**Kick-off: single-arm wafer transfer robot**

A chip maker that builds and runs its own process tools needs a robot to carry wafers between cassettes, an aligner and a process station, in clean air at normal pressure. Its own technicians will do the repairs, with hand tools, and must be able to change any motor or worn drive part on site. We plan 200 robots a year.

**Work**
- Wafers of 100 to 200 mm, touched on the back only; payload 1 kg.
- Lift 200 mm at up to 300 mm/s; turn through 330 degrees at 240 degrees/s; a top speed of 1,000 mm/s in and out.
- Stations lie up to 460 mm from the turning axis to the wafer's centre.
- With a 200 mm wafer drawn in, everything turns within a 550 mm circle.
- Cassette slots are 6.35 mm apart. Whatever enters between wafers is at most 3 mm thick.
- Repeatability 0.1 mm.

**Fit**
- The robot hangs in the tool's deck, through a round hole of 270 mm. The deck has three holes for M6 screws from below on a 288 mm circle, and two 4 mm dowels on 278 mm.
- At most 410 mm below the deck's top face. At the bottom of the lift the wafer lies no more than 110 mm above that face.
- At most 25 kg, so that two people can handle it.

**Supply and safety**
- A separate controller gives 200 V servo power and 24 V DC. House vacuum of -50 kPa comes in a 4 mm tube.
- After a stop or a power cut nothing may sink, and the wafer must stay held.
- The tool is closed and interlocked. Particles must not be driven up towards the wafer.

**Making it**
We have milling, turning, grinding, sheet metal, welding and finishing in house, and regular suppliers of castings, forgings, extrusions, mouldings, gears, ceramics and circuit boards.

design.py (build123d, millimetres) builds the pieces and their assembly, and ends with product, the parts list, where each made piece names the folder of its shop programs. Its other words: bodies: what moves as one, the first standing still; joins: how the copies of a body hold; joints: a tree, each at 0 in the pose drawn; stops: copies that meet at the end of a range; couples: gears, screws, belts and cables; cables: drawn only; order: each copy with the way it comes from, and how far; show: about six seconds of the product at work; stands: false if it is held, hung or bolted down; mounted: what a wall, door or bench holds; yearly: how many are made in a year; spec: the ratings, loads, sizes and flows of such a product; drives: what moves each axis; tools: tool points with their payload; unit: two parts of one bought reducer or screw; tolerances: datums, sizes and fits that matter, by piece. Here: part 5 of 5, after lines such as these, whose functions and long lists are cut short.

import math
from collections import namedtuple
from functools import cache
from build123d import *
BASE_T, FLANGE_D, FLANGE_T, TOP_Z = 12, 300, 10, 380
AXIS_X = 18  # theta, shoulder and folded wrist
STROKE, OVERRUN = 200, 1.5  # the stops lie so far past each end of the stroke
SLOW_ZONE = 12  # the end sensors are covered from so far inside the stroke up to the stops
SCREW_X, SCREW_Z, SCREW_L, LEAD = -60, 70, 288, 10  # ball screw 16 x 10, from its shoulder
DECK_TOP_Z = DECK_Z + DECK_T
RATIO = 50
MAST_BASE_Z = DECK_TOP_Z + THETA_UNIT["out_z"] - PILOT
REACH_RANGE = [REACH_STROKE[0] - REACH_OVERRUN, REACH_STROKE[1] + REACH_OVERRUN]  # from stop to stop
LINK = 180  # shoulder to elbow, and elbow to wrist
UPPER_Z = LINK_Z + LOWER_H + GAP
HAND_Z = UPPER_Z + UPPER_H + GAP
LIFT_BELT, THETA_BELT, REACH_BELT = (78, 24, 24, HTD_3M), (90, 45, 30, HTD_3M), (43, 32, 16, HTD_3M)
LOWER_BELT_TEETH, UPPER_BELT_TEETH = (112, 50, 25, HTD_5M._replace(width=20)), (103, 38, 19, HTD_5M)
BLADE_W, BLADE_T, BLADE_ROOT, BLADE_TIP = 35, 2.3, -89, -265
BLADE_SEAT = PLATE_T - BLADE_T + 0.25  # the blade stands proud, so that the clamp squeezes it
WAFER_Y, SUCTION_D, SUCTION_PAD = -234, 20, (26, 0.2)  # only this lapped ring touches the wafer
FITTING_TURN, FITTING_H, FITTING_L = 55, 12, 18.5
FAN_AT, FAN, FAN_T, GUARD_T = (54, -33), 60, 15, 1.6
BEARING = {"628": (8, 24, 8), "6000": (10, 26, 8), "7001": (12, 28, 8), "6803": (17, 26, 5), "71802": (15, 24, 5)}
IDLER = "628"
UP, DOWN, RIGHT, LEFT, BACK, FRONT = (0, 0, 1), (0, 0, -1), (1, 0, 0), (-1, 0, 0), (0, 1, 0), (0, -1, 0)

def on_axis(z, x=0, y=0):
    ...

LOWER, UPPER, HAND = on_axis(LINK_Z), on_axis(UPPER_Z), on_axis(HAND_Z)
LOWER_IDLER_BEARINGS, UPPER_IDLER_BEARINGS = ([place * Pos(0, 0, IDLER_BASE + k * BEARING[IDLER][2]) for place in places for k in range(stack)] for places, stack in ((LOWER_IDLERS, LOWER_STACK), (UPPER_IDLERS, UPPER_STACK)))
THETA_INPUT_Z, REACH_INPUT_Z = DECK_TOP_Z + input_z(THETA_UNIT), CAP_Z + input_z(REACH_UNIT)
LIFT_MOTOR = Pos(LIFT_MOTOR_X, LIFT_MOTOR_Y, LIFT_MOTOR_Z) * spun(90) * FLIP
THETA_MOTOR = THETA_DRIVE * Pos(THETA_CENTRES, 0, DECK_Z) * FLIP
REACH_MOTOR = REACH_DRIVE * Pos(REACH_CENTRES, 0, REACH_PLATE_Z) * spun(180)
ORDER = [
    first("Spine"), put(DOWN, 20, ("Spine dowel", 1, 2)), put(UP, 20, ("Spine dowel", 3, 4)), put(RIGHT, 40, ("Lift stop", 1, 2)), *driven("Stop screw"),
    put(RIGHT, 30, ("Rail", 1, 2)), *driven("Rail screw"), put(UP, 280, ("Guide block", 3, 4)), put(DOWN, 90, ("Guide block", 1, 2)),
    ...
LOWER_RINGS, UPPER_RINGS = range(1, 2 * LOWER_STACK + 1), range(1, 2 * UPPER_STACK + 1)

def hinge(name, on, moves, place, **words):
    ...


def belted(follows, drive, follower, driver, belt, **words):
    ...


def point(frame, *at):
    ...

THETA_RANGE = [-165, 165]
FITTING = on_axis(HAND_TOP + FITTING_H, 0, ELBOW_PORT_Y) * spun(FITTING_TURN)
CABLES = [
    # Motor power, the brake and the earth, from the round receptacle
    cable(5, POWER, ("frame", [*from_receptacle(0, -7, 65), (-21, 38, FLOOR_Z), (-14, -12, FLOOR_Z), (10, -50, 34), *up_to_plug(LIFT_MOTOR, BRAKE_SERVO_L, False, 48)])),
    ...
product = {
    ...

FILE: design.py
    "joints": [
        {"name": "lift", "type": "slide", "on": "frame", "moves": "carriage", "at": [AXIS_X, 0, DECK_TOP_Z], "axis": list(UP), "range": [-OVERRUN, STROKE + OVERRUN]},
        hinge("theta", "carriage", "mast", on_axis(MAST_BASE_Z), range=THETA_RANGE),
        hinge("reach", "mast", "lower arm", LOWER, range=REACH_RANGE),
        hinge("elbow", "lower arm", "upper arm", on_axis(UPPER_Z, -LINK), range=[-2 * a for a in REACH_RANGE[::-1]]),
        hinge("wrist", "upper arm", "hand", HAND, range=REACH_RANGE),
        hinge("lift screw", "frame", "lift screw", Pos(SCREW_X, 0, SCREW_Z)),
        hinge("lift rotor", "frame", "lift rotor", LIFT_MOTOR),
        hinge("theta input", "carriage", "theta input", on_axis(THETA_INPUT_Z)),
        hinge("theta rotor", "carriage", "theta rotor", THETA_MOTOR),
        hinge("reach input", "mast", "reach input", on_axis(REACH_INPUT_Z)),
        hinge("reach rotor", "mast", "reach rotor", REACH_MOTOR),
        *[hinge(f"{link} idler {k + 1}", f"{link} arm", f"{link} idler {k + 1}", place * Pos(0, 0, BEARING[IDLER][2] / 2))
          for link, places in (("lower", LOWER_IDLER_BEARINGS), ("upper", UPPER_IDLER_BEARINGS)) for k, place in enumerate(places)],
        hinge("fan", "frame", "fan rotor", Pos(*FAN_AT, BASE_T + FAN_T / 2)),
    ],
    "stops": [{"joint": "lift", "at": -OVERRUN, "between": ["Nut seat-1", "Lift stop-1"]}, {"joint": "lift", "at": STROKE + OVERRUN, "between": ["Nut seat-1", "Lift stop-2"]},
              *[{"joint": "reach", "at": end, "between": ["Reach pin-1", f"Reach stop-{k + 1}"]} for k, end in enumerate(REACH_RANGE)]],
    "couples": [
        {"follows": "lift screw", "drive": "lift", "ratio": -360 / LEAD, "between": ["Ball screw-1", "Ball nut-1"], "unit": True},
        belted("lift rotor", "lift screw", "Lift motor pulley", "Screw pulley", "Lift belt", ratio=LIFT_BELT[1] / LIFT_BELT[2]),
        {"follows": "theta input", "drive": "theta", "ratio": -RATIO, "between": ["Theta reducer input-1", "Theta reducer output-1"], "unit": True},
        belted("theta rotor", "theta input", "Theta motor pulley", "Theta pulley", "Theta belt", ratio=THETA_BELT[1] / THETA_BELT[2]),
        {"follows": "reach input", "drive": "reach", "ratio": -RATIO, "between": ["Reach reducer input-1", "Reach reducer output-1"], "unit": True},
        belted("reach rotor", "reach input", "Reach motor pulley", "Reach pulley", "Reach belt", ratio=REACH_BELT[1] / REACH_BELT[2]),
        # Each arm belt rides on a link that swings round a standing pulley, so the far pulley turns back against that link
        belted("elbow", "reach", "Elbow hub", "Shoulder pulley", "Lower belt", ratio=-LOWER_BELT_TEETH[1] / LOWER_BELT_TEETH[2]),
        belted("wrist", "elbow", "Wrist hub", "Elbow pulley", "Upper belt", ratio=-UPPER_BELT_TEETH[2] / UPPER_BELT_TEETH[1]),
        # No belt is crossed: the idlers run on the belts' backs, and so turn the other way
        *[belted(f"lower idler {k}", "elbow", ("Lower idler bearing outer", k), "Elbow hub", "Lower belt", crossed=True) for k in LOWER_RINGS],
        *[belted(f"upper idler {k}", "wrist", ("Idler bearing outer", k), "Wrist hub", "Upper belt", crossed=True) for k in UPPER_RINGS],
    ],
    "drives": [
        {"joint": "lift", "by": ["Lift motor-1", "Lift motor shaft-1"], "rated": 260, "peak": 780, "speed": 300, "brake": True},
        {"joint": "theta", "by": ["Theta motor-1", "Theta motor shaft-1"], "rated": 16, "peak": 34, "speed": 240},
        {"joint": "reach", "by": ["Reach motor-1", "Reach motor shaft-1"], "rated": 5.4, "peak": 18, "speed": 180},
    ],
    "tools": [{"on": "Blade-1", "at": [AXIS_X, WAFER_Y, HAND_Z + BLADE_SEAT + BLADE_T + SUCTION_PAD[1]], "payload_kg": 1}],
    # The controller is a box of its own. Its rails, through the round receptacle (17 pins, 13 A each):
    #   three servo amplifiers, 200 V three-phase, on orange cables with an earth core: lift 1.6 A (4.8 peak) on 0.5 mm2; theta limited to 2.2 A and reach to 0.95 A, which are their reducers' peak torques,
    #   on robot cable of 4 x 0.25 mm2, 4 mm across;
    #   the brake output, 24 V 0.3 A, on two more cores of the lift's cable; three earth wires, to a screw or stud of their own on the rear upright, the base plate and the connector panel.
    # Through the D-sub and the junction board:
    #   24 V 0.35 A, fused on the board, for the fan (0.08 A), the valve (0.04 A, switched on the board), five slot sensors and the vacuum switch (15 mA and one input each);
    #   5 V 0.45 A, made on the board from the 24 V, and an RS-485 pair for each of the three encoders, whose turn counters the 3.6 V cell behind the rear cover keeps alive.
    # While an end sensor of the lift is covered, the amplifier holds the speed toward that end to 50 mm/s, from which the carriage halts within 0.3 mm.
    # After a lost turn count, theta and reach creep at low torque until they meet their home sensor, turning back at a stop.
    # The stop button at the controller opens two contactors in the amplifiers' supply and the brake output. The valve is open at rest, so the wafer stays held.
    # Threads, earth seats, the covers' screw seats, and the butt faces of the uprights on base plate and flange are masked, so that bare metal carries the earth on. The fan draws its air in round the mast and at the seams.
    # Sensors and encoders end in 1.25 mm plugs, which pass every bore on their way; only the vacuum tube enters the arm.
    # The energy chain takes the lift's stroke, with its seven lines tied at both ends. The theta motor's two and the theta sensor's lead end in clips on the carriage.
    # The mast's four rise through the cable tube, which doesn't turn, into a coil of 1 m between two clips; theta's 165 degrees each way only open and close it, by 3.5 mm in radius.
    "cables": CABLES,
    "order": ORDER,
    "tolerances": {"together": [["Reach motor plate", "Shoulder shaft"]]},  # both dowels are pressed in both pieces, so that the shoulder pulley has no play; the two stay a pair
    "show": [
        {"move": {"reach": 50}, "seconds": 0.8}, {"move": {"lift": 10}, "seconds": 0.4}, {"move": {"reach": -20}, "seconds": 0.8},
        {"move": {"theta": 165, "lift": 185}, "seconds": 1.3},
        {"move": {"reach": 50}, "seconds": 0.8}, {"move": {"lift": 175}, "seconds": 0.4}, {"move": {"reach": -20}, "seconds": 0.8},
        {"move": {"theta": 0, "lift": SLOW_ZONE, "reach": 0}, "seconds": 1.3}, {"move": {"lift": 0}, "seconds": 0.4},
    ],
    # It hangs in the deck of a closed, interlocked tool, which keeps hands from the arm
    "stands": False,
    "mounted": ["Flange-1"],
    "spec": {"grams": 21000,
             "flows": [{"of": "air", "bar": 0.5, "in": list(point(FITTING, FITTING_L - 3, 0, 0)), "out": [AXIS_X, WAFER_Y, HAND_Z + BLADE_SEAT + 1.9], "bore": 1}]},
}
